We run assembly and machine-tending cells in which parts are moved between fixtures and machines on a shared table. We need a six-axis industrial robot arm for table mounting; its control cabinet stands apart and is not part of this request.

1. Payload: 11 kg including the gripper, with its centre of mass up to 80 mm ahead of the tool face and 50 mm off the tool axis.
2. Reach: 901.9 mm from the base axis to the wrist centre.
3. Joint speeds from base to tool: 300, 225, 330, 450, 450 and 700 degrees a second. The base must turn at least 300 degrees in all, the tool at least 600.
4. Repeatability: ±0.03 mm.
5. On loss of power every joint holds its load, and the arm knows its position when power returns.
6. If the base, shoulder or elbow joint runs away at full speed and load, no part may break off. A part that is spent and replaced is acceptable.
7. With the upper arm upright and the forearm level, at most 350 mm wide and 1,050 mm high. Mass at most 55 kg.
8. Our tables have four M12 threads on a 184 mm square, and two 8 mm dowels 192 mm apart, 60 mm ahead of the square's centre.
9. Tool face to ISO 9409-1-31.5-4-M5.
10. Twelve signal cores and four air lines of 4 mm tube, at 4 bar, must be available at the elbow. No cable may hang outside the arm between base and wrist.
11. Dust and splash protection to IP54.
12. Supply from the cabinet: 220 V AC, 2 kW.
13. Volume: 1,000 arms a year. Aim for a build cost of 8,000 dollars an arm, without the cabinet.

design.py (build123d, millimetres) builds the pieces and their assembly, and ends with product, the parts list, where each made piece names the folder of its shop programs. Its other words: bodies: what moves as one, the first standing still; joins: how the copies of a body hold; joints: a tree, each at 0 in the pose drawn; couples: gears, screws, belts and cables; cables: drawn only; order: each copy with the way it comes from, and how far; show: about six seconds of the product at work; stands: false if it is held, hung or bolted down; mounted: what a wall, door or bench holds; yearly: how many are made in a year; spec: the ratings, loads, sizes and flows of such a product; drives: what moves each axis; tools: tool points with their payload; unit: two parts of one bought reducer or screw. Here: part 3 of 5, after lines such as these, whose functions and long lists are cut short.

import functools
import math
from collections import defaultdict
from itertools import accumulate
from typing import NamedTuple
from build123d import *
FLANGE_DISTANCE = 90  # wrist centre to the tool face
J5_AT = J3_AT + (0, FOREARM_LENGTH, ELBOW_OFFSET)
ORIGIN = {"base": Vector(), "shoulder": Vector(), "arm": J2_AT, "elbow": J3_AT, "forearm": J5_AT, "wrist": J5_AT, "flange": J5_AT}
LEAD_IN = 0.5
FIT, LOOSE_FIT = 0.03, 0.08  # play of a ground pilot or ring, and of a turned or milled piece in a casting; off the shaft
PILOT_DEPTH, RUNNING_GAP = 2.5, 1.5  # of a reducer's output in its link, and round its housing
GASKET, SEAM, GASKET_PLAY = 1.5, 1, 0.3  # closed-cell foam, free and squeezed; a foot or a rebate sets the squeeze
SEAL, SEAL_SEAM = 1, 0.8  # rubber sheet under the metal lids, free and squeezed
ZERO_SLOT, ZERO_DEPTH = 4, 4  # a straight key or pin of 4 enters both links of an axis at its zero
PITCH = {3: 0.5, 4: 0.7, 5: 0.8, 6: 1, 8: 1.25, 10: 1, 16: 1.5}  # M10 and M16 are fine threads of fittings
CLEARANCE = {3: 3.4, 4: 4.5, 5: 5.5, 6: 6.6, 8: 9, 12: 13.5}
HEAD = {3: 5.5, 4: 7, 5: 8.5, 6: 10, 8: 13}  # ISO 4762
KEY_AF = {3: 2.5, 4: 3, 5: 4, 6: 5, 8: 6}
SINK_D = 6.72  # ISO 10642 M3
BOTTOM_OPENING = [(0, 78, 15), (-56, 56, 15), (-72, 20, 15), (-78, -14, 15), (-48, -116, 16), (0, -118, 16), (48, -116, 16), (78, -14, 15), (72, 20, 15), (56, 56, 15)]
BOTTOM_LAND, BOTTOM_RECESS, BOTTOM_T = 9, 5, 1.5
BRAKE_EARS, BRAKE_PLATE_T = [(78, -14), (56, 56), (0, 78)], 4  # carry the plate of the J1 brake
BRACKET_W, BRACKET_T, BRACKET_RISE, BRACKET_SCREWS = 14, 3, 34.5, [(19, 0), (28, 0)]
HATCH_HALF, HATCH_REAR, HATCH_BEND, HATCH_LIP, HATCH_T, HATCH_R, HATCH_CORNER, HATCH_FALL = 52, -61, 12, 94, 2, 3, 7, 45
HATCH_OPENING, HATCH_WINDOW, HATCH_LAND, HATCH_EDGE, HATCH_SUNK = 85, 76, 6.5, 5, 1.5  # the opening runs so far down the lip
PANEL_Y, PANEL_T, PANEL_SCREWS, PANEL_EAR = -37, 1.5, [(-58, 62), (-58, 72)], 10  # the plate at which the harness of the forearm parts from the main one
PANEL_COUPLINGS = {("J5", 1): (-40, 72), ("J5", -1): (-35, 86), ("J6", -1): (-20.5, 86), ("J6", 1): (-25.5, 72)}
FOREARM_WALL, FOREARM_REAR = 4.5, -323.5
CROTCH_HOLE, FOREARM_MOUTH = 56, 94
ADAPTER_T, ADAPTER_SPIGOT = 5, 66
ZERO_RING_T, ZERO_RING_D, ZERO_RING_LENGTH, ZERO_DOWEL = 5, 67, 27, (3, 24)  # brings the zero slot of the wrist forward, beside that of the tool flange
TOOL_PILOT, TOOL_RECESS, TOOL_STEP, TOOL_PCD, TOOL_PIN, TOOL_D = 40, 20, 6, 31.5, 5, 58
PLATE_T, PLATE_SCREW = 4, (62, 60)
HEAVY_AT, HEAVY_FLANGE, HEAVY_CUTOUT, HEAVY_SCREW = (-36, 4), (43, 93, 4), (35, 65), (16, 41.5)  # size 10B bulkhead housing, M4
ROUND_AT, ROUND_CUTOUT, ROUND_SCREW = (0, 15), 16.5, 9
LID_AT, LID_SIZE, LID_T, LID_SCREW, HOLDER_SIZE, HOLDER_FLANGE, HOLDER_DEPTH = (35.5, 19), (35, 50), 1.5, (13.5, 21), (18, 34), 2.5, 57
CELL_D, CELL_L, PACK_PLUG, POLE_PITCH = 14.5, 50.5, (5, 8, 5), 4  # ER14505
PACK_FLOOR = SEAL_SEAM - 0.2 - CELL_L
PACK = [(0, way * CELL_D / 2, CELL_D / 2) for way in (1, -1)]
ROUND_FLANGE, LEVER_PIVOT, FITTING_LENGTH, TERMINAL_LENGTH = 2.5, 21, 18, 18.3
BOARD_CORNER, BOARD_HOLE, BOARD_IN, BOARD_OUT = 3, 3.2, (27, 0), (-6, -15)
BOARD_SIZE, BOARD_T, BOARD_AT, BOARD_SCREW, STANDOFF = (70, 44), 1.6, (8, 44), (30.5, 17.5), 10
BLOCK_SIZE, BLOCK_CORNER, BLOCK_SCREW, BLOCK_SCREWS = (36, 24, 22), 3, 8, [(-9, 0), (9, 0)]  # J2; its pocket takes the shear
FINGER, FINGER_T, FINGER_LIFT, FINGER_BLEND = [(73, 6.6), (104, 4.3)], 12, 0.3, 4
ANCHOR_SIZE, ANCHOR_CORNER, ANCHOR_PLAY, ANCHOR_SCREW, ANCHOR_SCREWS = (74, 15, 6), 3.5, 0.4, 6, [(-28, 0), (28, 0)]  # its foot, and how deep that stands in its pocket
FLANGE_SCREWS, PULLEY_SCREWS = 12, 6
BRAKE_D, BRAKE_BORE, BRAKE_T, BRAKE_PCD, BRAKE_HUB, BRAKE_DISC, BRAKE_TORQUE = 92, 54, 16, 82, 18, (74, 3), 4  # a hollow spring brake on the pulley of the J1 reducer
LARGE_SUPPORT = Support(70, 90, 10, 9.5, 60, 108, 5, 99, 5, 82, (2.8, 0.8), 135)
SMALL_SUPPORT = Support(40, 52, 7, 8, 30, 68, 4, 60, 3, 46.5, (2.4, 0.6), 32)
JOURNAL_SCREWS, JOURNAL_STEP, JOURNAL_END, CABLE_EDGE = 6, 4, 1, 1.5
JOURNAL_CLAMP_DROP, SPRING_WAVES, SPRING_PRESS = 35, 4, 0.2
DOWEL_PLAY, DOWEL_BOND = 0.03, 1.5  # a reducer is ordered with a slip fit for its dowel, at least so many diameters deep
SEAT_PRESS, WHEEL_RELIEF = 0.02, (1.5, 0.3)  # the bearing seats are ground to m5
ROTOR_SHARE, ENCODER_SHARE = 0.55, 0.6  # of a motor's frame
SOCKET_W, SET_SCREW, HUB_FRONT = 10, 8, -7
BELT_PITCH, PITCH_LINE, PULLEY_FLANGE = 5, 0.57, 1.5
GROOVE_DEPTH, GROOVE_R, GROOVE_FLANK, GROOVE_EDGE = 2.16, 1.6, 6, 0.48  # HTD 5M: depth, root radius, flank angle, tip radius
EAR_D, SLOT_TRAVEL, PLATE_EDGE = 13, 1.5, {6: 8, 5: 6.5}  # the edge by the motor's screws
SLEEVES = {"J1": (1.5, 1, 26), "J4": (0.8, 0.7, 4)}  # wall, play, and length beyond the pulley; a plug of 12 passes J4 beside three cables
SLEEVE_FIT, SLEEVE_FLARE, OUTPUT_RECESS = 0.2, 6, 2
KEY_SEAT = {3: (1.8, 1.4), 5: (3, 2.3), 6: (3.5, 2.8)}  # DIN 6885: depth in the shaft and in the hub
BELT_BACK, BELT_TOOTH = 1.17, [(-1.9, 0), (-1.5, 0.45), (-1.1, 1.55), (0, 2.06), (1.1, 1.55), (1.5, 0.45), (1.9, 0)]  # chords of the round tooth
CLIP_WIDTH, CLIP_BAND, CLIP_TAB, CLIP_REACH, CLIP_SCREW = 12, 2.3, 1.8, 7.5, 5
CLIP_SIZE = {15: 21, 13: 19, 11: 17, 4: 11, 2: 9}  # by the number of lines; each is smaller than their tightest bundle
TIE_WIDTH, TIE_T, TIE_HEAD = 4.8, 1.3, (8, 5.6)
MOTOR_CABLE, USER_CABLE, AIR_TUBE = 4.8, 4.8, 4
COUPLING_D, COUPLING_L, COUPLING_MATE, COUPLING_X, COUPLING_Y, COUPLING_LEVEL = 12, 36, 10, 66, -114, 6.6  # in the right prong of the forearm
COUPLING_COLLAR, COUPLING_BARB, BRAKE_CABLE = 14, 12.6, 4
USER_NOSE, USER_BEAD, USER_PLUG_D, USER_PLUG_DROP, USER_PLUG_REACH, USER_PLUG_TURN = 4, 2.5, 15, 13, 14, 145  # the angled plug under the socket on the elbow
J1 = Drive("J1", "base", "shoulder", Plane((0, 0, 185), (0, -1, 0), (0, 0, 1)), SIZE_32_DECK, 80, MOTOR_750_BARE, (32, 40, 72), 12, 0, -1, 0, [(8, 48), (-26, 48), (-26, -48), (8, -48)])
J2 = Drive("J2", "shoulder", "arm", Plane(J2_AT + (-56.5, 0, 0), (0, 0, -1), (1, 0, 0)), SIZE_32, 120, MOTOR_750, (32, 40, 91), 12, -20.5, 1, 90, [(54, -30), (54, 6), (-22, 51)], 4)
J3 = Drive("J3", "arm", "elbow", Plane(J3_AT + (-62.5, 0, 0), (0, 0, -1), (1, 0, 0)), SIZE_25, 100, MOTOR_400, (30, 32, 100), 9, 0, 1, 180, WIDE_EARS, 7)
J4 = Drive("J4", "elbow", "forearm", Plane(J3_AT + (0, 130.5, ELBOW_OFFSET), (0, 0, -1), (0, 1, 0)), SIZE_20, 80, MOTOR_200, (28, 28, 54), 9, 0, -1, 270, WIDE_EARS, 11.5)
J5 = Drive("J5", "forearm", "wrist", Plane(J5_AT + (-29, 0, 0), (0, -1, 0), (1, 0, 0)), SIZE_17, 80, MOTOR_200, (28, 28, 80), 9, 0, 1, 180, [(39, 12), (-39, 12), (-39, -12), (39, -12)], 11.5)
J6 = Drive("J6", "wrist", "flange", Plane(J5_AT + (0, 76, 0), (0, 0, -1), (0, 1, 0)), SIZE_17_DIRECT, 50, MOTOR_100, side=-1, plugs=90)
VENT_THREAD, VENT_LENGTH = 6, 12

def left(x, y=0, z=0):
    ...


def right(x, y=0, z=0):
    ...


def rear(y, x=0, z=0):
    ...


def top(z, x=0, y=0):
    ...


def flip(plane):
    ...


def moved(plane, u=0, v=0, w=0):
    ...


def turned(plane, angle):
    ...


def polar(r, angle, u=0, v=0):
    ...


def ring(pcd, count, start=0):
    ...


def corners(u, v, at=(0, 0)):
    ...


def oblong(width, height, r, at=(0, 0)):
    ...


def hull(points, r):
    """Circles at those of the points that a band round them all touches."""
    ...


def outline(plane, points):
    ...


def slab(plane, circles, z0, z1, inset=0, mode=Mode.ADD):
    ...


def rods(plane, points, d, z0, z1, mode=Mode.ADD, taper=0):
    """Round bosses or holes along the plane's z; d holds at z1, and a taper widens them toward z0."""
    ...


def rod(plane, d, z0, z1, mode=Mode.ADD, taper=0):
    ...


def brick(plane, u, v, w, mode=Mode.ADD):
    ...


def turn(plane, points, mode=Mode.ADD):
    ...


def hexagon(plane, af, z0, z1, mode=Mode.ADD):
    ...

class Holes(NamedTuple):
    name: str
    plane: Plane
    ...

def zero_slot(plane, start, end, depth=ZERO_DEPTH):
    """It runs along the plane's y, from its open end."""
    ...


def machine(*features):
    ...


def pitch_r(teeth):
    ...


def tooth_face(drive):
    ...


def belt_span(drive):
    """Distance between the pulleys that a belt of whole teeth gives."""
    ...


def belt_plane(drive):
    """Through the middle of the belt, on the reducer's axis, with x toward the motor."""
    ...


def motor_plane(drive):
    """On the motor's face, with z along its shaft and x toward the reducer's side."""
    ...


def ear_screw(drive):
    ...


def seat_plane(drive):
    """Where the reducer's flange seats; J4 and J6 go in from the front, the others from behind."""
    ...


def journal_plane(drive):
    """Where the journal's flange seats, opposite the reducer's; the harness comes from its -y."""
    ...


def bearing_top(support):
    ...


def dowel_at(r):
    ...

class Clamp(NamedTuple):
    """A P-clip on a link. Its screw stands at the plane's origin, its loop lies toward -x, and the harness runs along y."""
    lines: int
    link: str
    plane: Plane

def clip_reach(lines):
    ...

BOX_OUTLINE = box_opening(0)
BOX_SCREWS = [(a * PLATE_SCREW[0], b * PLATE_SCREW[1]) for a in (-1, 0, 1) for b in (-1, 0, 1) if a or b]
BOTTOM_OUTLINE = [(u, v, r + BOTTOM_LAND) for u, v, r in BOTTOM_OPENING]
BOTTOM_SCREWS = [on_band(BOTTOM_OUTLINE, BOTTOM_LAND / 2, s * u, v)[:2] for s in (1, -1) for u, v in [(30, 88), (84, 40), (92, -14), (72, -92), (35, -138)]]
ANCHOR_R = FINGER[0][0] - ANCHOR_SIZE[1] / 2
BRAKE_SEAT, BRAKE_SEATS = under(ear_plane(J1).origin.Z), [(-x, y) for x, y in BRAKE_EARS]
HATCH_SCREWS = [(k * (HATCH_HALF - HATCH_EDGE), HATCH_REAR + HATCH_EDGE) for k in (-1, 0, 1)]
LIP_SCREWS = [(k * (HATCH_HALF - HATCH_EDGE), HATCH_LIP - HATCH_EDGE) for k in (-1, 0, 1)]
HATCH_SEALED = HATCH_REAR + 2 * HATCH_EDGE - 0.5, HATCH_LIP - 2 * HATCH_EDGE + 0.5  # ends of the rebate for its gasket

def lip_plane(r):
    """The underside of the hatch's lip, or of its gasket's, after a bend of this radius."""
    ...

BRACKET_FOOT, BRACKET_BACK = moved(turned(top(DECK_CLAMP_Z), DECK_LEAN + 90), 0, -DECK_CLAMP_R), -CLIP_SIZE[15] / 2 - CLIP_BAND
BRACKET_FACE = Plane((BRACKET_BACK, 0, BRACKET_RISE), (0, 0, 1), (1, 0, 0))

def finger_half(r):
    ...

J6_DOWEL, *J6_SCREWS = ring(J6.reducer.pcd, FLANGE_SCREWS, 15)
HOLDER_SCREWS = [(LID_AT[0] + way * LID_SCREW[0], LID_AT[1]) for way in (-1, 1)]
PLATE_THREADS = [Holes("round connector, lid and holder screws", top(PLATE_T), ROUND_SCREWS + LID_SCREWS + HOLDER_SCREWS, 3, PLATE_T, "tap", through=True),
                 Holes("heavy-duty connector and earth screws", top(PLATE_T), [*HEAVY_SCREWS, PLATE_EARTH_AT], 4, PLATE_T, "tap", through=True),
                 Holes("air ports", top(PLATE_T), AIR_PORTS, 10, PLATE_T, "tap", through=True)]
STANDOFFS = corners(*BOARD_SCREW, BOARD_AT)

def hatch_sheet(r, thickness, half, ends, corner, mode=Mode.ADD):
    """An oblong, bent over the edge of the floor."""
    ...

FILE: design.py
HATCH_OUTLINE = HATCH_HALF, (HATCH_REAR, HATCH_LIP), HATCH_CORNER
HATCH_FRAME = (HATCH_HALF, (HATCH_SEALED[0] + GASKET_PLAY, HATCH_SEALED[1] - GASKET_PLAY), HATCH_CORNER), (HATCH_OPENING / 2, (-HATCH_OPENING / 2, HATCH_WINDOW), 8)


def make_floor_hatch():
    with BuildPart() as hatch:
        hatch_sheet(HATCH_R, HATCH_T, *HATCH_OUTLINE)
        for plane, points in ((Plane.XY, HATCH_SCREWS), (lip_plane(HATCH_R), LIP_SCREWS)):
            rods(plane, points, CLEARANCE[3], 0, HATCH_T, Mode.SUBTRACT)
    return hatch.part


def make_hatch_gasket():
    with BuildPart() as gasket:
        for shape, mode in zip(HATCH_FRAME, (Mode.ADD, Mode.SUBTRACT)):
            hatch_sheet(HATCH_R - SEAM, GASKET, *shape, mode)
    return gasket.part


BRACKET_END = BRACKET_SCREWS[-1][0] + 5
BRACKET_THREAD = Holes("clamp screw", BRACKET_FACE, [(0, 0)], CLIP_SCREW, BRACKET_T, "tap", through=True)


def make_clamp_bracket():
    """An angle on the deck; its foot lies on z = 0, under the harness."""
    back, high = BRACKET_BACK - BRACKET_T, BRACKET_RISE + BRACKET_W / 2
    with BuildPart() as bracket:
        with BuildSketch(Plane.XZ) as side:
            Polygon((back, 0), (BRACKET_END, 0), (BRACKET_END, BRACKET_T), (BRACKET_BACK, BRACKET_T), (BRACKET_BACK, high), (back, high), align=None)
            for at, r in (((BRACKET_BACK, BRACKET_T), BRACKET_T), ((back, 0), 2 * BRACKET_T)):
                fillet(side.vertices().sort_by_distance(at)[0], r)
        extrude(amount=BRACKET_W / 2, both=True)
        rods(Plane.XY, BRACKET_SCREWS, CLEARANCE[4], 0, BRACKET_T, Mode.SUBTRACT)
        machine(BRACKET_THREAD)
    return bracket.part


def make_coupling_plate():
    with BuildPart() as plate:
        slab(Plane.XY, hull(PANEL_COUPLINGS.values(), COUPLING_COLLAR / 2 + 1.5), 0, PANEL_T)
        slab(Plane.XY, hull([*PANEL_SCREWS, min(PANEL_COUPLINGS.values())], PANEL_EAR / 2), 0, PANEL_T)
        rods(Plane.XY, PANEL_COUPLINGS.values(), COUPLING_D + 0.1, 0, PANEL_T, Mode.SUBTRACT)
        rods(Plane.XY, PANEL_SCREWS, CLEARANCE[4], 0, PANEL_T, Mode.SUBTRACT)
    return plate.part


BRAKE_THREADS = Holes("brake screws", top(BRAKE_PLATE_T), ring(BRAKE_PCD, 3, 90), 4, BRAKE_PLATE_T, "tap", through=True)


def make_brake_plate():
    with BuildPart() as plate:
        slab(Plane.XY, [(0, 0, BRAKE_D / 2), *[(x, y, EAR_D / 2) for x, y in BRAKE_EARS]], 0, BRAKE_PLATE_T)
        rod(Plane.XY, BRAKE_BORE + 2, 0, BRAKE_PLATE_T, Mode.SUBTRACT)
        rods(Plane.XY, BRAKE_EARS, CLEARANCE[5], 0, BRAKE_PLATE_T, Mode.SUBTRACT)
        machine(BRAKE_THREADS)
    return plate.part


def make_bottom_gasket():
    with BuildPart() as gasket:
        slab(Plane.XY, BOTTOM_OUTLINE, 0, SEAL)
        slab(Plane.XY, BOTTOM_OPENING, 0, SEAL, mode=Mode.SUBTRACT)
        rods(Plane.XY, BOTTOM_SCREWS, CLEARANCE[4], 0, SEAL, Mode.SUBTRACT)
    return gasket.part


def make_bottom_plate():
    with BuildPart() as plate:
        slab(Plane.XY, BOTTOM_OUTLINE, 0, BOTTOM_T)
        rods(Plane.XY, BOTTOM_SCREWS, CLEARANCE[4], 0, BOTTOM_T, Mode.SUBTRACT)
        rods(Plane.XY, STANDOFFS, CLEARANCE[3], 0, BOTTOM_T, Mode.SUBTRACT)
    return plate.part


def make_connector_plate():
    with BuildPart() as plate:
        slab(Plane.XY, BOX_OUTLINE, 0, PLATE_T)
        for size, at in ((HEAVY_CUTOUT, HEAVY_AT), (HOLDER_SIZE, LID_AT)):
            slab(Plane.XY, oblong(*size, 2, at), 0, PLATE_T, mode=Mode.SUBTRACT)
        rod(top(0, *ROUND_AT), ROUND_CUTOUT, 0, PLATE_T, Mode.SUBTRACT)
        rods(Plane.XY, BOX_SCREWS, CLEARANCE[4], 0, PLATE_T, Mode.SUBTRACT)
        machine(*PLATE_THREADS)
    return plate.part


def make_battery_lid():
    with BuildPart() as lid:
        slab(Plane.XY, oblong(*LID_SIZE, 4), 0, LID_T)
        rods(Plane.XY, corners(*LID_SCREW), CLEARANCE[3], 0, LID_T, Mode.SUBTRACT)
    return lid.part


def make_lid_gasket():
    with BuildPart() as gasket:
        slab(Plane.XY, oblong(*LID_SIZE, 4), 0, SEAL)
        slab(Plane.XY, oblong(*HOLDER_SIZE, 2), 0, SEAL, mode=Mode.SUBTRACT)
        rods(Plane.XY, corners(*LID_SCREW), CLEARANCE[3], 0, SEAL, Mode.SUBTRACT)
    return gasket.part


def motor_screws(motor):
    return ring(motor.pcd, 4, 45)


def plate_threads(drive):
    return Holes("motor screws", top(drive.motor.plate), motor_screws(drive.motor), drive.motor.screw, drive.motor.plate, "tap", through=True)


def motor_plate(drive):
    """Its slots lie along the belt, which is tensioned by sliding the motor."""
    m = drive.motor
    slots = [[polar(way * SLOT_TRAVEL, -drive.lean, u, v) for way in (-1, 1)] for u, v in drive.ears]
    with BuildPart() as plate:
        slab(Plane.XY, hull(motor_screws(m) + sum(slots, []), PLATE_EDGE[m.screw]), 0, m.plate)
        rod(Plane.XY, m.pilot + 0.2, 0, m.plate, Mode.SUBTRACT)
        for slot in slots:
            slab(Plane.XY, [(u, v, CLEARANCE[ear_screw(drive)] / 2) for u, v in slot], 0, m.plate, mode=Mode.SUBTRACT)
        machine(plate_threads(drive))
    return plate.part


def make_base_motor_plate():
    return motor_plate(J1)


def make_shoulder_motor_plate():
    return motor_plate(J2)


def make_arm_motor_plate():
    return motor_plate(J3)


def make_forearm_motor_plate():
    return motor_plate(J5)


def make_battery_board():
    with BuildPart() as board:
        slab(Plane.XY, oblong(*BOARD_SIZE, BOARD_CORNER), 0, BOARD_T)
        rods(Plane.XY, corners(*BOARD_SCREW), BOARD_HOLE, 0, BOARD_T, Mode.SUBTRACT)
    return board.part


# ================================================================ turned and milled pieces
def tip_r(teeth):
    return pitch_r(teeth) - PITCH_LINE


def groove_side(teeth):
    """One side of the groove on +x: its root, the two ends of its flank, and the middle and end of its rounded edge."""
    tip, outward = tip_r(teeth), 90 + GROOVE_FLANK
    centre = tip - GROOVE_DEPTH + GROOVE_R
    angle = GROOVE_FLANK + math.degrees(math.asin((GROOVE_R + GROOVE_EDGE - centre * math.sin(math.radians(GROOVE_FLANK))) / (tip - GROOVE_EDGE)))
    edge = polar(tip - GROOVE_EDGE, angle)
    return [(tip - GROOVE_DEPTH, 0), polar(GROOVE_R, outward, centre), *[polar(GROOVE_EDGE, a, *edge) for a in (outward - 180, (outward - 180 + angle) / 2, angle)]]


def cut_grooves(teeth, z0, z1):
    """HTD 5M grooves; the first lies on +x."""
    (root, *upper), (_, *lower) = ([Vector(u, way * v, z0) for u, v in groove_side(teeth)] for way in (1, -1))
    edges = [Edge.make_three_point_arc(lower[0], root, upper[0]), Edge.make_line(lower[3] + (1, 0), upper[3] + (1, 0))]
    for side in (upper, lower):
        edges += [Edge.make_line(*side[:2]), Edge.make_three_point_arc(*side[1:]), Edge.make_line(side[3], side[3] + (1, 0))]
    groove = Solid.extrude(Face(Wire(edges)), (0, 0, z1 - z0))
    add([groove.rotate(Axis.Z, 360 * k / teeth) for k in range(teeth)], mode=Mode.SUBTRACT)


class Wheel(NamedTuple):
    """A reducer's pulley. Its flange lies on z = 0, toward the reducer."""
    teeth: int
    flange_r: float
    length: float
    pilot: float
    seat: float
    heads: float  # level of the screw heads
    heads_d: float
    bore: float
    screws: Holes


def wheel(drive):
    r, teeth = drive.reducer, drive.teeth[1]
    heads = r.stub - 1 + r.in_screw
    screws = Holes("screws", top(heads), ring(r.in_pcd, PULLEY_SCREWS), CLEARANCE[r.in_screw], r.in_screw + 0.5)
    return Wheel(teeth, round(tip_r(teeth)) + 2.5, max(PULLEY_FLANGE + tooth_face(drive), heads), r.in_d, r.stub - 1, heads, r.in_pcd + HEAD[r.in_screw] + 1, r.bore, screws)


def wheel_recess(w):
    """Sinks the screw heads, where the pulley is long enough."""
    return [(w.heads_d / 2, w.length), (w.heads_d / 2, w.heads)] * (w.length > w.heads)


def reducer_pulley(drive):
    w = wheel(drive)
    tip, pilot, bore = tip_r(w.teeth), w.pilot / 2, w.bore / 2
    with BuildPart() as pulley:
        turn(Plane.XY, [(pilot + LEAD_IN, 0), (w.flange_r, 0), (w.flange_r, PULLEY_FLANGE), (tip, PULLEY_FLANGE), (tip, w.length), *wheel_recess(w), (bore, w.heads), (bore, w.seat), (pilot, w.seat), (pilot, LEAD_IN)])
        cut_grooves(w.teeth, PULLEY_FLANGE, w.length)
        machine(w.screws)
    return pulley.part


def make_large_pulley():
    return reducer_pulley(J2)


def make_middle_pulley():
    return reducer_pulley(J3)


def make_small_pulley():
    return reducer_pulley(J4)


def make_wrist_pulley():
    return reducer_pulley(J5)


def journal_profile(s):
    """The outside from the small end to the flange, as radius and z."""
    seat, top_, pilot, (wide, deep) = (s.d + SEAT_PRESS) / 2, bearing_top(s), (s.od - LOOSE_FIT) / 2, WHEEL_RELIEF
    end = top_ - s.width - JOURNAL_END
    return [(seat - LEAD_IN, end), (seat, end + LEAD_IN), (seat, top_ - wide), (seat - deep, top_ - wide), (seat - deep, top_),
            (s.d / 2 + 2, top_), (s.d / 2 + 2, -s.pilot), (pilot - LEAD_IN, -s.pilot), (pilot, LEAD_IN - s.pilot), (pilot, 0), (s.flange_d / 2, 0), (s.flange_d / 2, s.flange)]


JOURNAL_CLAMP_AT = (clip_reach(13), -JOURNAL_CLAMP_DROP)
JOURNAL_CLAMP = Clamp(13, "shoulder", moved(journal_plane(J2), *JOURNAL_CLAMP_AT, LARGE_SUPPORT.flange))


def journal_holes(s):
    clamp = Holes("clamp screw", top(s.flange), [JOURNAL_CLAMP_AT], CLIP_SCREW, 1.5 * CLIP_SCREW, "tap")
    return [Holes("screws", top(s.flange), ring(s.pcd, JOURNAL_SCREWS), CLEARANCE[s.screw], s.flange), *[clamp] * (s is LARGE_SUPPORT)]


def journal(s):
    outside, bore = journal_profile(s), s.bore / 2
    end = outside[0][1]
    with BuildPart() as part:
        turn(Plane.XY, [*outside, (bore + CABLE_EDGE, s.flange), (bore, s.flange - CABLE_EDGE), (bore, end + CABLE_EDGE), (bore + CABLE_EDGE, end)])
        machine(*journal_holes(s))
    return part.part


def make_large_journal():
    return journal(LARGE_SUPPORT)


def make_small_journal():
    return journal(SMALL_SUPPORT)


def output_recess(r):
    return (r.out_pcd - 9) / 2


def sleeve_profile(drive):
    """Outside and bore, from the tip to the mouth; z = 0 is the reducer's output face. The link shuts the flange into the output's recess."""
    r = drive.reducer
    wall, play, beyond = SLEEVES[drive.name]
    tube, flange, head, end = r.bore / 2 - play, output_recess(r) - SLEEVE_FIT / 2, (r.hole - SLEEVE_FIT) / 2, -r.length - wheel(drive).length - beyond
    bore, flare = tube - wall, SLEEVE_FLARE
    return ([(tube, end), (tube, -OUTPUT_RECESS), (flange, -OUTPUT_RECESS), (flange, -SLEEVE_FIT), (head, -SLEEVE_FIT), (head, r.plate - LEAD_IN), (head - LEAD_IN, r.plate)],
            [(bore, end), (bore, r.plate - flare), (bore + flare, r.plate)])


def cable_sleeve(drive):
    outside, inside = sleeve_profile(drive)
    with BuildPart() as sleeve:
        turn(Plane.XY, outside + inside[::-1])
    return sleeve.part


def make_base_sleeve():
    return cable_sleeve(J1)


def make_elbow_sleeve():
    return cable_sleeve(J4)


ADAPTER_RECESS = J6.reducer.length - J6.reducer.front - J6.reducer.flange + 0.5
ADAPTER_LENGTH = ADAPTER_RECESS + J6.motor.plate
ADAPTER_HOLES = [Holes("reducer screws", Plane.XY, ring(J6.reducer.pcd, FLANGE_SCREWS, 15), CLEARANCE[3], ADAPTER_T),
                 Holes("motor screws", top(-ADAPTER_RECESS), motor_screws(J6.motor), J6.motor.screw, J6.motor.plate, "tap", through=True)]


def make_motor_adapter():
    """Joins the J6 motor to its reducer; the reducer's flange seats on z = 0."""
    body, spigot, pilot, rim = J6.reducer.body / 2, (ADAPTER_SPIGOT - LOOSE_FIT) / 2, J6.motor.pilot / 2, J6.reducer.od / 2
    with BuildPart() as adapter:
        turn(Plane.XY, [(body + LEAD_IN, 0), (rim, 0), (rim, -ADAPTER_T), (spigot, -ADAPTER_T), (spigot, LEAD_IN - ADAPTER_LENGTH), (spigot - LEAD_IN, -ADAPTER_LENGTH), (pilot + LEAD_IN, -ADAPTER_LENGTH),
                        (pilot, LEAD_IN - ADAPTER_LENGTH), (pilot, -ADAPTER_RECESS), (body, -ADAPTER_RECESS), (body, -LEAD_IN)])
        machine(*ADAPTER_HOLES)
    return adapter.part


TOOL_FACE = J5_AT.Y + FLANGE_DISTANCE - J6.plane.origin.Y
TOOL_HEADS = TOOL_FACE - TOOL_STEP - 3.2
TOOL_HOLES = [Holes("counterbores", top(TOOL_HEADS), ring(J6.reducer.out_pcd, J6.reducer.out_count, 15), 6, 0, "spot", 3.2),
              Holes("output screws", top(TOOL_HEADS), ring(J6.reducer.out_pcd, J6.reducer.out_count, 15), CLEARANCE[3], TOOL_HEADS),
              Holes("output dowel", top(TOOL_FACE - TOOL_STEP), dowel_at(J6.reducer), J6.reducer.dowel[0], TOOL_FACE - TOOL_STEP, "ream", through=True),
              Holes("tool screws", top(TOOL_FACE), ring(TOOL_PCD, 4, 45), 5, 8, "tap"),
              Holes("tool pin", top(TOOL_FACE), [(-TOOL_PCD / 2, 0)], TOOL_PIN, 7, "ream")]
TOOL_ZERO = zero_slot(turned(top(TOOL_FACE - TOOL_STEP - ZERO_DEPTH), 90), TOOL_D / 2 + 4, TOOL_D / 2 - 1.5)


def make_tool_flange():
    """It seats on the J6 output at z = 0."""
    rim, seat, pilot, recess, step = TOOL_D / 2, J6.reducer.out_d / 2, TOOL_PILOT / 2, TOOL_RECESS / 2, TOOL_FACE - TOOL_STEP
    with BuildPart() as flange:
        turn(Plane.XY, [(0, 0), (seat, 0), (seat, LEAD_IN - PILOT_DEPTH), (seat + LEAD_IN, -PILOT_DEPTH), (rim, -PILOT_DEPTH), (rim, step - LEAD_IN), (rim - LEAD_IN, step), (pilot, step), (pilot, TOOL_FACE - LEAD_IN),
                        (pilot - LEAD_IN, TOOL_FACE), (recess + LEAD_IN, TOOL_FACE), (recess, TOOL_FACE - LEAD_IN), (recess, step), (0, step)])
        machine(*TOOL_HOLES, TOOL_ZERO)
    return flange.part


ZERO_RING_HOLES = [Holes("screws", top(ZERO_RING_T), J6_SCREWS, CLEARANCE[3], ZERO_RING_T), Holes("dowel", top(ZERO_RING_T), [J6_DOWEL], ZERO_DOWEL[0], ZERO_RING_T, "ream", through=True)]
ZERO_RING_SLOT = zero_slot(turned(top(J6.reducer.front + TOOL_ZERO.plane.origin.Z), 90), ZERO_RING_D / 2 + 4, J6.reducer.body / 2 - 3)


def make_zero_ring():
    """It sits on the front pilot of the J6 reducer, with z = 0 on the reducer's flange."""
    bore, tube, rim = J6.reducer.body / 2, ZERO_RING_D / 2, J6.reducer.od / 2
    with BuildPart() as ring_:
        turn(Plane.XY, [(bore + LEAD_IN, 0), (rim, 0), (rim, ZERO_RING_T), (tube, ZERO_RING_T), (tube, ZERO_RING_LENGTH - LEAD_IN), (tube - LEAD_IN, ZERO_RING_LENGTH), (bore, ZERO_RING_LENGTH), (bore, LEAD_IN)])
        machine(*ZERO_RING_HOLES, ZERO_RING_SLOT)
    return ring_.part


BLOCK_HEADS, ANCHOR_HEADS = BLOCK_SIZE[2] - BLOCK_SCREW - 0.5, ANCHOR_SIZE[2] + FINGER_T - ANCHOR_SCREW - 0.5
BLOCK_HOLES = [Holes("counterbores", top(BLOCK_HEADS), BLOCK_SCREWS, HEAD[BLOCK_SCREW] + 1, 0, "spot", BLOCK_SCREW + 0.5), Holes("screws", top(BLOCK_HEADS), BLOCK_SCREWS, CLEARANCE[BLOCK_SCREW], BLOCK_HEADS)]
ANCHOR_HOLES = [Holes("counterbores", top(ANCHOR_HEADS), ANCHOR_SCREWS, HEAD[ANCHOR_SCREW] + 1, 0, "spot", ANCHOR_SCREW + 0.5), Holes("screws", top(ANCHOR_HEADS), ANCHOR_SCREWS, CLEARANCE[ANCHOR_SCREW], ANCHOR_HEADS)]


def make_stop_block():
    with BuildPart() as block:
        slab(Plane.XY, oblong(*BLOCK_SIZE[:2], BLOCK_CORNER), 0, BLOCK_SIZE[2], LOOSE_FIT / 2)
        machine(*BLOCK_HOLES)
    return block.part


def base_stop_plan():
    """The foot lies along x, and the finger points along y."""
    (root, _), (tip, _) = FINGER
    with BuildSketch() as plan:
        RectangleRounded(ANCHOR_SIZE[0] - ANCHOR_PLAY, ANCHOR_SIZE[1] - ANCHOR_PLAY, ANCHOR_CORNER)
        Polygon(*[(way * finger_half(r), r - ANCHOR_R) for way, r in ((1, ANCHOR_R), (1, tip), (-1, tip), (-1, ANCHOR_R))], align=None)
        fillet([v for v in plan.vertices() if abs(v.Y + ANCHOR_R - root) < 1 and abs(v.X) < 10], FINGER_BLEND)
    return plan.face()


def make_base_stop():
    """The finger is relieved underneath, so that it bends clear of the base."""
    long, wide, sunk = ANCHOR_SIZE
    with BuildPart() as stop:
        extrude(base_stop_plan(), amount=sunk + FINGER_T, dir=(0, 0, 1))
        brick(Plane.XY, (-long, long), ((wide - ANCHOR_PLAY) / 2, 50), (0, sunk + FINGER_LIFT), Mode.SUBTRACT)
        machine(*ANCHOR_HOLES)
    return stop.part


# ================================================================ bought drive parts
RUN = 0.05
RACE, RACE_END, CUP_FLOOR = 1.5, -14, 6


def race(r, play):
    """The output ring's outside with its crossed roller race, and the flexible cup behind it."""
    ring_r = (r.out_d - FIT) / 2 + play
    return [(ring_r, -7 + play), (ring_r + RACE, -8 + play), (ring_r + RACE, RACE_END + 1 - play), (ring_r, RACE_END - play), (ring_r - 2, RACE_END - play), (ring_r - 2, CUP_FLOOR - r.length - play)]


def output_holes(r):
    return Holes("output", Plane.XY, ring(r.out_pcd, r.out_count, 15), r.screw, r.screw + 5)


def input_holes(r):
    return Holes("input", flip(top(-r.length - r.stub)), ring(r.in_pcd, PULLEY_SCREWS), r.in_screw, 2 * r.in_screw + 1.5)


def make_reducer_housing(r):
    body, back = (r.body - FIT) / 2, -r.front - r.flange
    inside = race(r, RUN)
    with BuildPart() as housing:
        turn(Plane.XY, [(r.in_d / 2 + RUN, inside[-1][1]), *inside[::-1], (inside[0][0], -4), (body - LEAD_IN, -4), (body, -4 - LEAD_IN), (body, -r.front), (r.od / 2, -r.front), (r.od / 2, back), (body, back),
                        (body, LEAD_IN - r.length), (body - LEAD_IN, -r.length), (r.in_d / 2 + RUN, -r.length)])
        rods(Plane.XY, ring(r.pcd, FLANGE_SCREWS, 15), CLEARANCE[r.screw], back, -r.front, Mode.SUBTRACT)
    return housing.part


def dowel_depth(r):
    d, length = r.dowel
    return max(length / 2, DOWEL_BOND * d)


def make_reducer_output(r):
    outside, recess, bore = race(r, 0), output_recess(r), r.bore / 2 + 2.5 + RUN
    rim, (cup, end) = outside[0][0], outside[-1]
    with BuildPart() as output:
        turn(Plane.XY, [(recess, 0), (rim - LEAD_IN, 0), (rim, -LEAD_IN), *outside, (cup - 1, end), (cup - 1, RACE_END), (bore, RACE_END), (bore, -OUTPUT_RECESS), (recess, -OUTPUT_RECESS)])
        machine(output_holes(r), Holes("dowel", Plane.XY, dowel_at(r), r.dowel[0] + DOWEL_PLAY, dowel_depth(r)))
    return output.part


def make_wave_generator(r, motor=None):
    """A hollow input shaft, or a hub that is keyed to a motor's shaft."""
    (cup, end), tube, back = race(r, 0)[-1], r.bore / 2 + 2.5, -r.length - r.stub
    shaft = (r.in_d - FIT) / 2
    with BuildPart() as cam:
        turn(Plane.XY, [(0, HUB_FRONT if motor else -2.3), (tube, HUB_FRONT if motor else -2.3), (tube, RACE_END - RUN), (tube + 2, RACE_END - RUN), (tube + 2, end + 8), (cup - 1 - RUN, end + 8), (cup - 1 - RUN, end),
                        (shaft, end), (shaft, back + LEAD_IN), (shaft - LEAD_IN, back), (0, back)])
        if motor:
            keyed_bore(motor, back, HUB_FRONT - 4)
            rod(Plane.XY, CLEARANCE[3], back, 0, Mode.SUBTRACT)
        else:
            rod(Plane.XY, r.bore, back, 0, Mode.SUBTRACT)
            machine(input_holes(r))
    return cam.part


def keyed_bore(motor, z0, z1):
    width = motor.key[0]
    rod(Plane.XY, motor.shaft + 0.02, z0, z1, Mode.SUBTRACT)
    brick(Plane.XY, (0, motor.shaft / 2 + KEY_SEAT[width][1]), (-width / 2, width / 2), (z0, z1), Mode.SUBTRACT)


def key_plane(motor):
    """On the floor of the shaft's keyway."""
    return Plane((motor.shaft / 2 - KEY_SEAT[motor.key[0]][0], 0, motor.shaft_length - 1.5 - motor.key[1] / 2), (0, 0, 1), (1, 0, 0))


def key_outline(motor):
    width, length = motor.key
    return [(way * (length - width) / 2, 0, width / 2) for way in (1, -1)]


def make_key(motor):
    with BuildPart() as key:
        slab(Plane.XY, key_outline(motor), 0, motor.key[0])
    return key.part


def motor_levels(m):
    """Rear ends of the stator, the brake and the encoder."""
    return list(accumulate((-m.flange - m.stator, -m.brake, -m.encoder)))


def make_stator(m):
    rear_end, notch = motor_levels(m)[0], HEAD[m.screw] / 2 + 0.75
    with BuildPart() as stator:
        slab(Plane.XY, oblong(m.frame, m.frame, m.frame / 8), -m.flange, 0)
        slab(Plane.XY, oblong(m.frame - 4, m.frame - 4, 3), rear_end, -m.flange)
        for u, v in motor_screws(m):
            slab(Plane.XY, oblong(20 + 2 * notch, 20 + 2 * notch, notch, (u + math.copysign(10, u), v + math.copysign(10, v))), rear_end, -m.flange, mode=Mode.SUBTRACT)
        rod(Plane.XY, m.pilot - FIT, 0, 2.5)
        if not m.brake:
            socket(m, 1)
        rods(Plane.XY, motor_screws(m), CLEARANCE[m.screw], -m.flange, 0, Mode.SUBTRACT)
        rod(Plane.XY, m.shaft + 2 * RUN, rear_end, 3, Mode.SUBTRACT)
        rod(Plane.XY, ROTOR_SHARE * m.frame + 0.8, rear_end + 2, -m.flange - 2, Mode.SUBTRACT)
    return stator.part


def make_rotor(m):
    stator, brake, _ = motor_levels(m)
    shaft, core = m.shaft / 2, ROTOR_SHARE * m.frame / 2
    with BuildPart() as rotor:
        turn(Plane.XY, [(0, m.shaft_length), (shaft - LEAD_IN, m.shaft_length), (shaft, m.shaft_length - LEAD_IN), (shaft, -m.flange - 2 - RUN), (core, -m.flange - 2 - RUN), (core, stator + 2 + RUN),
                        (shaft, stator + 2 + RUN), (shaft, brake + 1), (3, brake + 1), (3, brake - 8), (0, brake - 8)])
        slab(key_plane(m), key_outline(m), 0, m.shaft / 2, mode=Mode.SUBTRACT)
        if m is J6.motor:
            rod(top(m.shaft_length), 3, -7, 0, Mode.SUBTRACT)
    return rotor.part


def socket_reach(m):
    return max(m.frame / 2, 25)


def socket(m, way):
    """A keyed socket beside the encoder; way 1 takes power and brake, way -1 the encoder."""
    _, brake, end = motor_levels(m)
    brick(Plane.XY, (-socket_reach(m), 1.5 - ENCODER_SHARE * m.frame / 2 - (2 if way > 0 else -3)), sorted((way * 1, way * (SOCKET_W + 1))), (end + 2, brake))
    brick(Plane.XY, (2 - socket_reach(m), 5 - socket_reach(m)), sorted((way * SOCKET_W, way * (SOCKET_W + 2))), (end + 4, brake - 2))


def make_brake(m):
    stator, brake, _ = motor_levels(m)
    with BuildPart() as housing:
        rod(Plane.XY, m.frame - 6, brake, stator)
        socket(m, 1)
        rod(Plane.XY, m.shaft + 0.5, brake, stator, Mode.SUBTRACT)
    return housing.part


def make_encoder(m):
    _, brake, end = motor_levels(m)
    r = ENCODER_SHARE * m.frame / 2
    with BuildPart() as cap:
        turn(Plane.XY, [(3.25, brake), (r, brake), (r, end + 2), (r - 2, end), (0, end), (0, brake - 9), (3.25, brake - 9)])
        socket(m, -1)
    return cap.part


BRAKE_FACE = top(BRAKE_SEAT.origin.Z - BRAKE_PLATE_T)
BRAKE_DEPTH = BRAKE_FACE.origin.Z - (J1.plane.origin.Z - J1.reducer.length - 1 - wheel(J1).heads - BRAKE_HUB)  # from its face to the far side of its disc


def make_ring_brake():
    """Magnet, springs and armature as one ring under z = 0, with a groove for the disc."""
    bore, disc, (low, high) = BRAKE_BORE / 2, BRAKE_DISC[0] / 2 + 0.5, (-BRAKE_DEPTH - RUN, BRAKE_DISC[1] - BRAKE_DEPTH + RUN)
    with BuildPart() as brake:
        turn(Plane.XY, [(bore, 0), (BRAKE_D / 2, 0), (BRAKE_D / 2, -BRAKE_T), (bore, -BRAKE_T), (bore, low), (disc, low), (disc, high), (bore, high)])
        rods(Plane.XY, BRAKE_THREADS.at, CLEARANCE[4], -BRAKE_T, 0, Mode.SUBTRACT)
    return brake.part


def make_brake_disc():
    """Its hub is piloted in the pulley, on whose web z = 0 lies."""
    w = wheel(J1)
    with BuildPart() as disc:
        rod(Plane.XY, w.heads_d - LOOSE_FIT, 0, BRAKE_HUB)
        rod(Plane.XY, BRAKE_DISC[0], BRAKE_HUB - BRAKE_DISC[1], BRAKE_HUB)
        rod(Plane.XY, w.bore, 0, BRAKE_HUB, Mode.SUBTRACT)
        rods(Plane.XY, w.screws.at[1::2], w.screws.d, 0, BRAKE_HUB, Mode.SUBTRACT)
        rods(Plane.XY, w.screws.at[::2], HEAD[4] + 2, 0, 5, Mode.SUBTRACT)
    return disc.part


def set_screw_plane(drive):
    """On the set screw's top, with its tip on the key; z = 0 of the pulley is the middle of the belt."""
    return right(key_plane(drive.motor).origin.X + drive.motor.key[0] + SET_SCREW)


def make_motor_pulley(drive):
    teeth, half = drive.teeth[0], tooth_face(drive) / 2
    with BuildPart() as pulley:
        rod(Plane.XY, 2 * tip_r(teeth), -half, half)
        cut_grooves(teeth, -half, half)
        for side in (top(half), flip(top(-half))):
            rod(side, 2 * round(tip_r(teeth)) + 4, 0, PULLEY_FLANGE)
        keyed_bore(drive.motor, -half - PULLEY_FLANGE, half + PULLEY_FLANGE)
        rod(Plane.YZ, 4, 0, tip_r(teeth), Mode.SUBTRACT)
    return pulley.part


def belt_point(drive, s, out):
    """So far along the belt from behind the reducer's pulley, and so far outside its pitch line."""
    small, large, span = pitch_r(drive.teeth[0]), pitch_r(drive.teeth[1]), belt_span(drive)
    length, lean = drive.teeth[2] * BELT_PITCH, math.asin((large - small) / span)
    s = (s + length / 2) % length - length / 2
    way, s = math.copysign(1, s), abs(s)
    wrap, run = large * (math.pi / 2 + lean), span * math.cos(lean)
    if s < wrap:
        u, v = polar(large + out, 180 - math.degrees(s / large))
    elif s < wrap + run:
        u, v = polar(s - wrap, -math.degrees(lean), *polar(large + out, 90 - math.degrees(lean)))
    else:
        u, v = polar(small + out, math.degrees((length / 2 - s) / small), span)
    return u, way * v

def make_belt(drive):
    small, large, count = drive.teeth
    inside = [belt_point(drive, k * BELT_PITCH + along, 0.03 - PITCH_LINE - depth) for k in range(count) for along, depth in BELT_TOOTH]
    with BuildPart() as belt:
        slab(Plane.XY, [(0, 0, pitch_r(large) + BELT_BACK), (belt_span(drive), 0, pitch_r(small) + BELT_BACK)], -drive.belt / 2, drive.belt / 2)
        extrude(outline(top(-drive.belt), inside), amount=2 * drive.belt, dir=(0, 0, 1), mode=Mode.SUBTRACT)
    return belt.part


def make_bearing_ring(s, outer):
    """It hangs below z = 0."""
    middle = (s.d + s.od) / 4 + (RUN if outer else 0)
    track = [(middle, 0), (middle, -0.3 * s.width), (middle + 1.2, -0.5 * s.width), (middle, -0.7 * s.width), (middle, -s.width)]
    seat, edge = ((s.od - FIT) / 2, -0.3) if outer else (s.d / 2, 0.3)
    with BuildPart() as part:
        turn(Plane.XY, [*track, (seat + edge, -s.width), (seat, 0.3 - s.width), (seat, -0.3), (seat + edge, 0)])
    return part.part


def make_wave_spring(s):
    (high, thickness), count = s.spring, 8 * SPRING_WAVES
    swing, middle, half = (high - thickness) / 2 + SPRING_PRESS, (s.od - 0.5 + s.way) / 4, (s.od - 0.5 - s.way) / 4
    angles = [1, *(360 * k / count for k in range(1, count)), 359]
    with BuildPart() as spring:
        loft([outline(Plane.XZ, corners(half, thickness / 2, (middle, high / 2 + polar(swing, SPRING_WAVES * a)[1]))).rotate(Axis.Z, a) for a in angles])
    return spring.part


def make_dowel(d, length):
    with BuildPart() as pin:
        rod(Plane.XY, d, -length / 2, length / 2)
        chamfer(pin.edges().filter_by(GeomType.CIRCLE), d / 10)
    return pin.part


def make_harness_clamp(lines):
    """A rubber-lined P-clip; its screw stands at the origin, and the harness runs along y."""
    size, reach = CLIP_SIZE[lines], clip_reach(lines)
    loop = rear(0, -reach, size / 2 + CLIP_BAND)
    with BuildPart() as clip:
        rod(loop, size + 2 * CLIP_BAND - 0.1, -CLIP_WIDTH / 2, CLIP_WIDTH / 2)
        brick(Plane.XY, (-reach - 1, 0), (-CLIP_WIDTH / 2, CLIP_WIDTH / 2), (0, CLIP_TAB))
        rod(Plane.XY, CLIP_WIDTH, 0, CLIP_TAB)
        rod(loop, size, -CLIP_WIDTH, CLIP_WIDTH, Mode.SUBTRACT)
        rod(Plane.XY, CLIP_SCREW + 0.3, 0, CLIP_TAB, Mode.SUBTRACT)
    return clip.part


TIE_LEVEL, TIE_R = motor_levels(J6.motor)[1] + 6, J6.motor.frame / 2 - 3
TIED = {way: polar(TIE_R + MOTOR_CABLE / 2, 180 - 11 * way) for way in (1, -1)}  # where the leads of J6 lie on its brake


def make_cable_tie():
    """Drawn tight round the brake of J6 and its two leads."""
    held = [(0, 0, TIE_R), *[(*at, MOTOR_CABLE / 2) for at in TIED.values()]]
    with BuildPart() as tie:
        slab(Plane.XY, held, -TIE_WIDTH / 2, TIE_WIDTH / 2, -TIE_T)
        brick(Plane.XY, (-TIE_HEAD[0] / 2, TIE_HEAD[0] / 2), (TIE_R + 0.2, TIE_R + TIE_HEAD[1]), (-TIE_HEAD[0] / 2, TIE_HEAD[0] / 2))
        slab(Plane.XY, held, -TIE_HEAD[0], TIE_HEAD[0], mode=Mode.SUBTRACT)
    return tie.part


# ================================================================ bought fittings and fasteners
BUTTON = {3: (5.7, 1.65, 2), 4: (7.6, 2.2, 2.5), 5: (9.5, 2.75, 3)}  # ISO 7380: head, height, key


def shank(d, length):
    return [(d / 2, 0.12 * d - length), (0.38 * d, -length), (0, -length)]


def make_cap_screw(d, length):
    with BuildPart() as screw:
        turn(Plane.XY, [(0, d), (HEAD[d] / 2 - d / 10, d), (HEAD[d] / 2, 0.9 * d), (HEAD[d] / 2, 0), (d / 2, 0), *shank(d, length)])
        hexagon(Plane.XY, KEY_AF[d], d / 2, d, Mode.SUBTRACT)
    return screw.part


def make_button_screw(d, length):
    head, high, key = BUTTON[d]
    with BuildPart() as screw:
        turn(Plane.XY, [(0, high), (0.22 * head, high), (0.37 * head, 0.68 * high), (head / 2, 0.15 * high), (head / 2, 0), (d / 2, 0), *shank(d, length)])
        hexagon(Plane.XY, key, 0.35 * high, high, Mode.SUBTRACT)
    return screw.part


def make_countersunk_screw(d, length):
    with BuildPart() as screw:
        turn(Plane.XY, [(0, 0), (SINK_D / 2, 0), (d / 2, (d - SINK_D) / 2), *shank(d, length)])
        hexagon(Plane.XY, BUTTON[d][2], -1.2, 0, Mode.SUBTRACT)
    return screw.part


def make_set_screw(d, length):
    with BuildPart() as screw:
        turn(Plane.XY, [(0, 0), (d / 2, 0), *shank(d, length)])
        hexagon(Plane.XY, d / 2, -3, 0, Mode.SUBTRACT)
    return screw.part


def make_nut(d, af, length):
    with BuildPart() as nut:
        hexagon(Plane.XY, af, 0, length)
        rod(Plane.XY, d, 0, length, Mode.SUBTRACT)
    return nut.part


def make_washer(bore, od, thickness):
    with BuildPart() as washer:
        rod(Plane.XY, od, 0, thickness)
        rod(Plane.XY, bore, 0, thickness, Mode.SUBTRACT)
    return washer.part


def make_ring_terminal():
    with BuildPart() as terminal:
        rod(Plane.XY, 8.5, 0, 0.8)
        brick(Plane.XY, (0, 9), (-2, 2), (0, 0.8))
        rod(right(0, 0, 2.45), 4.9, 7.8, TERMINAL_LENGTH)
        rod(Plane.XY, 4.3, 0, 0.8, Mode.SUBTRACT)
    return terminal.part


def make_vent():
    with BuildPart() as vent:
        turn(Plane.XY, [(0, 9), (4.7, 9), (5.5, 8.2), (5.5, 3), (4, 3), (4, 0), (VENT_THREAD / 2, 0), *shank(VENT_THREAD, VENT_LENGTH)])
        hexagon(Plane.XY, 10, 0, 2.5)
        rod(Plane.XY, 3, -VENT_LENGTH, 7, Mode.SUBTRACT)
    return vent.part


def make_screw_plug():
    with BuildPart() as plug:
        turn(Plane.XY, [(0, 3), (6.5, 3), (7, 2.5), (7, 0), (5, 0), *shank(10, 8)])
        hexagon(Plane.XY, 5, -2, 3, Mode.SUBTRACT)
    return plug.part


def make_crotch_plug():
    r, barb = CROTCH_HOLE / 2, -FOREARM_WALL - 0.8
    with BuildPart() as plug:
        turn(Plane.XY, [(0, 1.5), (r, 1.5), (r + 1, 0.8), (r + 1, 0), (r, 0), (r, barb), (r + 0.5, barb), (r - 0.6, barb - 2.5), (r - 1.4, barb - 2.5), (r - 1.4, 0), (0, 0)])
    return plug.part


def make_air_fitting():
    with BuildPart() as fitting:
        turn(Plane.XY, [(2.1, 5), (4.6, 5), (5, 4.6), (5, -FITTING_LENGTH + 4), (4, -FITTING_LENGTH + 3), (4, -FITTING_LENGTH), (2.1, -FITTING_LENGTH)])
        hexagon(Plane.XY, 12, 0, 3)
        rod(Plane.XY, 4.2, 0, 3, Mode.SUBTRACT)
    return fitting.part


def contacts(points, d, face):
    rods(Plane.XY, points, d, face - 3, face, Mode.SUBTRACT)


def make_user_socket():
    with BuildPart() as socket_:
        turn(Plane.XY, [(0, 3), (6.5, 3), (6.5, 5), (9, 5), (9.5, 4.5), (9.5, 0), (8, 0), (8, USER_NOSE - FITTING_LENGTH), (6, USER_NOSE - FITTING_LENGTH),
                        (6, USER_BEAD - FITTING_LENGTH), (6.4, USER_BEAD - FITTING_LENGTH), (5.8, -FITTING_LENGTH), (0, -FITTING_LENGTH)])
        contacts(ring(9, 9) + ring(3.6, 3), 1.2, 3)
    return socket_.part


def make_user_plug():
    """It latches behind a bead on the nose of the socket, whose shoulder is z = 0; its cable leaves along x."""
    outlet = right(0, 0, -USER_PLUG_DROP)
    with BuildPart() as plug_:
        turn(Plane.XY, [(6.05, 0), (USER_PLUG_D / 2, 0), (USER_PLUG_D / 2, -7), (6, -8), (6, -USER_PLUG_DROP - 4), (5, -USER_PLUG_DROP - 5), (0, -USER_PLUG_DROP - 5), (0, -USER_NOSE),
                        (6.45, -USER_NOSE), (6.45, USER_BEAD - USER_NOSE + RUN), (6.05, USER_BEAD - USER_NOSE + RUN)])
        rod(outlet, USER_CABLE + 3, 0, USER_PLUG_REACH)
    return plug_.part


def make_round_connector():
    with BuildPart() as connector:
        turn(Plane.XY, [(0, 9), (6.5, 9), (6.5, 13), (7.5, 13), (8, 12.5), (8, -10), (5, -FITTING_LENGTH), (0, -FITTING_LENGTH)])
        slab(Plane.XY, oblong(25, 25, 3.5), 0, ROUND_FLANGE)
        rods(Plane.XY, corners(ROUND_SCREW, ROUND_SCREW), CLEARANCE[3], 0, ROUND_FLANGE, Mode.SUBTRACT)
        contacts(ring(9, 9) + ring(3.6, 3), 1.2, 9)
    return connector.part


def make_connector_housing():
    wide, long = HEAVY_CUTOUT
    with BuildPart() as housing:
        slab(Plane.XY, oblong(*HEAVY_FLANGE[:2], 4), 0, HEAVY_FLANGE[2])
        slab(Plane.XY, oblong(wide + 4, long + 4, 4), 0, 24)
        slab(Plane.XY, oblong(wide - 1, long - 1, 2), 0, 24, mode=Mode.SUBTRACT)
        rods(Plane.XY, corners(*HEAVY_SCREW), CLEARANCE[4], 0, HEAVY_FLANGE[2], Mode.SUBTRACT)
        for side in (left, right):
            rods(side(wide / 2 + 2), [(way * LEVER_PIVOT, 10) for way in (1, -1)], 4, 0, 3)
    return housing.part


def make_connector_insert():
    wide, long = HEAVY_CUTOUT
    with BuildPart() as insert:
        slab(Plane.XY, oblong(wide - 1, long - 1, 2), -FITTING_LENGTH, 21)
        contacts([(4.4 * (i - 2.5), 3.8 * (k - 6 + i % 2 / 2)) for i in range(6) for k in range(13 - i % 2)], 2.4, 21)
    return insert.part


def make_connector_lever():
    """It turns about the x axis, and lies open toward +y."""
    half = HEAVY_CUTOUT[0] / 2 + 2.2
    with BuildPart() as lever:
        slab(Plane.YZ, [(0, 0, 5), (12.5, 10, 4), (3, 11, 4)], -half - 2.5, half + 2.5)
        brick(Plane.XY, (-half, half), (-8, 13.8), (-8, 18), Mode.SUBTRACT)
        slab(Plane.XY, oblong(20, 13, 2, (0, 20.5)), 9, 12)
        rod(Plane.YZ, 4, -half - 3, half + 3, Mode.SUBTRACT)
    return lever.part


def make_cable_coupling():
    """A round plug in its socket; a cable enters each end, along z."""
    r, half, mate, entry = COUPLING_D / 2, COUPLING_L / 2, COUPLING_MATE / 2, MOTOR_CABLE / 2 + 0.05
    side = [(0, mate), (entry, mate), (entry, half), (r - 1.5, half), (r - 0.5, half - 6), (r - 0.5, mate), (r, mate)]
    with BuildPart() as coupling:
        turn(Plane.XY, side + [(u, -w) for u, w in side[::-1]])
    return coupling.part


def make_panel_coupling():
    """The same with a collar and barbs on its socket, which snaps into a plate that lies on z = 0."""
    r = COUPLING_D / 2
    with BuildPart() as coupling:
        add(make_cable_coupling())
        rod(Plane.XY, COUPLING_COLLAR, -1.5, 0)
        turn(Plane.XY, [(r - 1, PANEL_T), (COUPLING_BARB / 2, PANEL_T), (r - 1, PANEL_T + 3)])
    return coupling.part


def pack_plug(z0, z1, play=0, mode=Mode.ADD):
    """The plug under the battery pack, with its key."""
    wide, long, _ = PACK_PLUG
    slab(Plane.XY, oblong(wide, long, 0.5), z0, z1, -play, mode)
    brick(Plane.XY, (0, wide / 2 + 1 + play), (0.5 - play, 2.5 + play), (z0, z1), mode)


def make_battery_holder():
    """It is screwed to the back of the connector plate, whose face is z = 0. The pack plugs into its floor."""
    with BuildPart() as holder:
        slab(Plane.XY, oblong(LID_SIZE[0], HOLDER_SIZE[1] + 2, 4), -PLATE_T - HOLDER_FLANGE, -PLATE_T)
        slab(Plane.XY, oblong(*HOLDER_SIZE, 3), PACK_FLOOR - 1.5, -0.5, 0.2)
        slab(Plane.XY, oblong(*PACK_PLUG[:2], 0.5), -HOLDER_DEPTH, PACK_FLOOR, -2.5)
        slab(Plane.XY, PACK, PACK_FLOOR, 0, -0.5, Mode.SUBTRACT)
        pack_plug(PACK_FLOOR - PACK_PLUG[2] - 0.2, PACK_FLOOR, 0.1, Mode.SUBTRACT)
        rods(Plane.XY, [(0, way * POLE_PITCH / 2) for way in (1, -1)], 1.6, -HOLDER_DEPTH, PACK_FLOOR, Mode.SUBTRACT)
        rods(top(-PLATE_T, -LID_AT[0], -LID_AT[1]), HOLDER_SCREWS, CLEARANCE[3], -HOLDER_FLANGE, 0, Mode.SUBTRACT)
    return holder.part


def make_battery_pack():
    with BuildPart() as pack:
        rods(Plane.XY, [cell[:2] for cell in PACK], CELL_D, 0, CELL_L)
        brick(Plane.XY, (-5, 5), (-CELL_D / 2, CELL_D / 2), (0, CELL_L))
        pack_plug(-PACK_PLUG[2], 0)
    return pack.part


# ================================================================ where each copy stands, in the order of assembly
PLACES, BODIES, PIECES, JOINS, ORDER = defaultdict(list), defaultdict(list), {}, [], []
WHITE, PLATE_GREY = "#eceaf2 paint", "#bdbdbc paint"
UP, DOWN, LEFT, RIGHT, FRONT, REAR = (0, 0, 1), (0, 0, -1), (-1, 0, 0), (1, 0, 0), (0, 1, 0), (0, -1, 0)


def made(piece, material, finish):
    PIECES[piece] = {"folder": piece.lower().replace(" ", "_"), "material": material, "finish": finish}
    return piece


def bought(piece, name, material=None, finish=None, grams=None, **more):
    PIECES[piece] = {key: value for key, value in {"bought": name, "material": material, "finish": finish, "grams": grams, **more}.items() if value}
    return piece


def thread(plane, d, depth, male=False, points=((0, 0),)):
    return [{"male": male, "d": d, "pitch": PITCH[d], "from": list(plane.from_local_coords((u, v, 0))), "to": list(plane.from_local_coords((u, v, -depth)))} for u, v in points]


def tapped(holes):
    return thread(holes.plane, holes.d, holes.depth, False, holes.at)


def put(piece, body, plane, points=((0, 0),), w=0):
    """Enters copies of a piece, and gives their names."""
    names = []
    for u, v in points:
        PLACES[piece].append(moved(plane, u, v, w))
        names.append(f"{piece}-{len(PLACES[piece])}")
    BODIES[body] += names
    return names


def step(copies, way=None, travel=300, steps=ORDER):
    steps.append({"put": copies, "from": [round(c, 6) for c in way], "travel": travel} if way else {"put": copies})
    return copies[0]


def group(name, steps, way, travel=350):
    ORDER.append({"group": name, "steps": steps})
    step(["@" + name], way, travel)


def screws(kind, d, length, body, plane, points, w=0, steps=ORDER, lock=True):
    """Screws whose heads bear at w above the plane. Cap screws are of class 12.9. Those of the covers, the hatch, the earth points and the battery lid go in dry."""
    standard = {"Cap": "ISO4762", "Button": "ISO7380", "Countersunk": "ISO10642", "Set": "ISO4026"}[kind]
    piece = bought(f"{kind} screw M{d}x{length}" + " with thread lock" * lock, f"{standard} M{d}x{length}", finish="zinc steel")
    return step(put(piece, body, plane, points, w), plane.z_dir, 300, steps)


def link(piece, body, way=None):
    # A356-T6: the castings are solution-treated and aged before they are milled, which is no step here
    return step(put(made(piece, "aluminium A356", WHITE), body, Plane(ORIGIN[body])), way, 400)


def input_plane(drive):
    return turned(drive.plane, drive.lean)


def shaft_plane(drive):
    """The motor's shaft is turned so that its pulley meets the belt's teeth."""
    plane = motor_plane(drive)
    if not drive.teeth:
        return plane
    return turned(Plane(plane.origin, belt_plane(drive).x_dir, plane.z_dir), 180 / drive.teeth[0] * (drive.teeth[2] % 2))


def case_plane(drive):
    return turned(motor_plane(drive), drive.plugs)


UNITS = defaultdict(dict)  # the copies that make up each drive


def put_motor(drive, steps):
    m, unit = drive.motor, UNITS[drive.name]
    brake = f"24 V brake {m.brake_torque} N m" if m.brake else "no brake"
    name = f"AC servo motor {m.watts} W, 200 V, {m.torque} N m, 6000 rpm at most, with {brake} and 23-bit absolute encoder, frame {m.frame}, {-motor_levels(m)[-1]} long, shaft {m.shaft} x {m.shaft_length}"
    end = {"threads": thread(top(m.shaft_length), 3, 7)} if drive is J6 else {}
    parts = [("stator", 0.55 if m.brake else 0.75, "black paint", {}), ("rotor", 0.2, "steel", end), *[("brake", 0.2, "black paint", {})] * (m.brake > 0), ("encoder", 0.05, "black plastic", {})]
    for part, share, finish, more in parts:
        piece = bought(f"{'Motor' if m.brake else 'Base motor'} {m.watts} W {part}", name, "ABS" if part == "encoder" else "steel", finish, round(m.grams * share), **more)
        unit[part], = put(piece, f"{drive.name} rotor", shaft_plane(drive)) if part == "rotor" else put(piece, drive.link, case_plane(drive))
    step([unit[part] for part, *_ in parts], steps=steps)
    width, length = m.key
    seat = Plane(shaft_plane(drive).location * key_plane(m).location)
    step(put(bought(f"Key {width}x{length}", f"parallel key DIN6885 A {width} x {width} x {length}, steel C45", "steel C45", "steel"), f"{drive.name} rotor", seat), seat.z_dir, 30, steps)


def dowel_pin(d, length):
    return bought(f"Dowel {d}x{length}", f"hardened dowel pin ISO 8734 {d} x {length}, m6", "steel", "steel")


def put_reducer(drive, steps, way=None):
    """The dowel in its output clocks the link, and carries the torque beside the friction of the screws."""
    r, unit = drive.reducer, UNITS[drive.name]
    name = f"strain wave reducer size {r.size}, high-torque series, ratio {drive.ratio}, {'hollow shaft' if drive.teeth else 'keyed hub'}, sealed, with crossed roller bearing, {r.od} across, {r.length + r.stub} long"
    shaft = {"threads": tapped(input_holes(r))} if drive.teeth else {}
    unit["housing"], = put(bought(f"{drive.name} reducer housing", name, "steel", "blackened steel", round(r.grams * 0.6)), drive.link, drive.plane)
    unit["output"], = put(bought(f"{drive.name} reducer output", name, "steel", "steel", round(r.grams * 0.21), threads=tapped(output_holes(r))), drive.moves, drive.plane)
    unit["input"], = put(bought(f"{drive.name} wave generator", name, "steel", "steel", round(r.grams * 0.19), **shaft), f"{drive.name} input" if drive.teeth else "J6 rotor", input_plane(drive) if drive.teeth else shaft_plane(drive).offset(-ADAPTER_GAP))
    step([unit["housing"], unit["output"], unit["input"]], way, 60, steps)
    # The dowel slides in by hand, so that no force passes the crossed roller bearing, and is bonded with anaerobic retaining compound (Loctite 638), cured before the link goes on
    dowel = put(dowel_pin(*r.dowel), drive.moves, drive.plane, dowel_at(r), r.dowel[1] / 2 - dowel_depth(r))
    JOINS.append([step(dowel, drive.plane.z_dir, 30, steps), unit["output"], "glue"])


ADAPTER_GAP = motor_plane(J6).origin.Y - J6.plane.origin.Y
FLANGE_SCREW = {"J1": 20, "J2": 20, "J3": 16, "J4": 16, "J5": 12, "J6": 25}
OUTPUT_SCREW = {"J1": 16, "J2": 16, "J3": 16, "J4": 16, "J5": 10}
PULLEYS = {"J1": "Large pulley", "J2": "Large pulley", "J3": "Middle pulley", "J4": "Small pulley", "J5": "Wrist pulley"}
MOTOR_PLATES = {"J1": "Base motor plate", "J2": "Shoulder motor plate", "J3": "Arm motor plate", "J4": "Arm motor plate", "J5": "Forearm motor plate"}


def fit_reducer(drive):
    r, seat, steps = drive.reducer, seat_plane(drive), []
    put_reducer(drive, steps)
    group(f"{drive.name} reducer", steps, seat.z_dir)
    screws("Cap", r.screw, FLANGE_SCREW[drive.name], drive.link, seat, ring(r.pcd, FLANGE_SCREWS, 15), r.flange)


def fit_output(drive):
    r = drive.reducer
    screws("Cap", r.screw, OUTPUT_SCREW[drive.name], drive.moves, drive.plane, ring(r.out_pcd, r.out_count, 15), r.plate - r.sunk)


def pulley_plane(drive):
    return flip(input_plane(drive).offset(-drive.reducer.length - 1))


def fit_pulley(drive):
    """Three screws hold the pulley of J1; the other three pass through the hub of its brake."""
    r, w, body, plane = drive.reducer, wheel(drive), f"{drive.name} input", pulley_plane(drive)
    UNITS[drive.name]["wheel"] = step(put(made(PULLEYS[drive.name], "aluminium 6061-T6", "anodised aluminium"), body, plane), plane.z_dir)
    screws("Cap", r.in_screw, 4 * r.in_screw - 4, body, plane, w.screws.at[::2 if drive is J1 else 1], w.heads)


def fit_ring_brake():
    w, plane = wheel(J1), pulley_plane(J1)
    name = f"hollow spring-applied brake, 24 V, {BRAKE_TORQUE} N m, {BRAKE_D} across, {BRAKE_T} long, bore {BRAKE_BORE}, with a flanged hub"
    step(put(made("Brake plate", "mild steel S235", "zinc steel"), "base", BRAKE_FACE), DOWN)
    screws("Cap", 5, 12, "base", BRAKE_SEAT, BRAKE_SEATS, BRAKE_PLATE_T)
    step(put(bought("J1 brake", name, "steel", "zinc steel", 440), "base", BRAKE_FACE) + put(bought("J1 brake disc", name, "aluminium", "anodised aluminium", 70), "J1 input", plane, w=w.heads), DOWN)
    screws("Cap", 4, BRAKE_T + BRAKE_PLATE_T, "base", flip(BRAKE_FACE), [(u, -v) for u, v in BRAKE_THREADS.at], BRAKE_T)
    screws("Cap", 4, BRAKE_HUB + 12, "J1 input", plane, w.screws.at[1::2], w.heads + BRAKE_HUB)
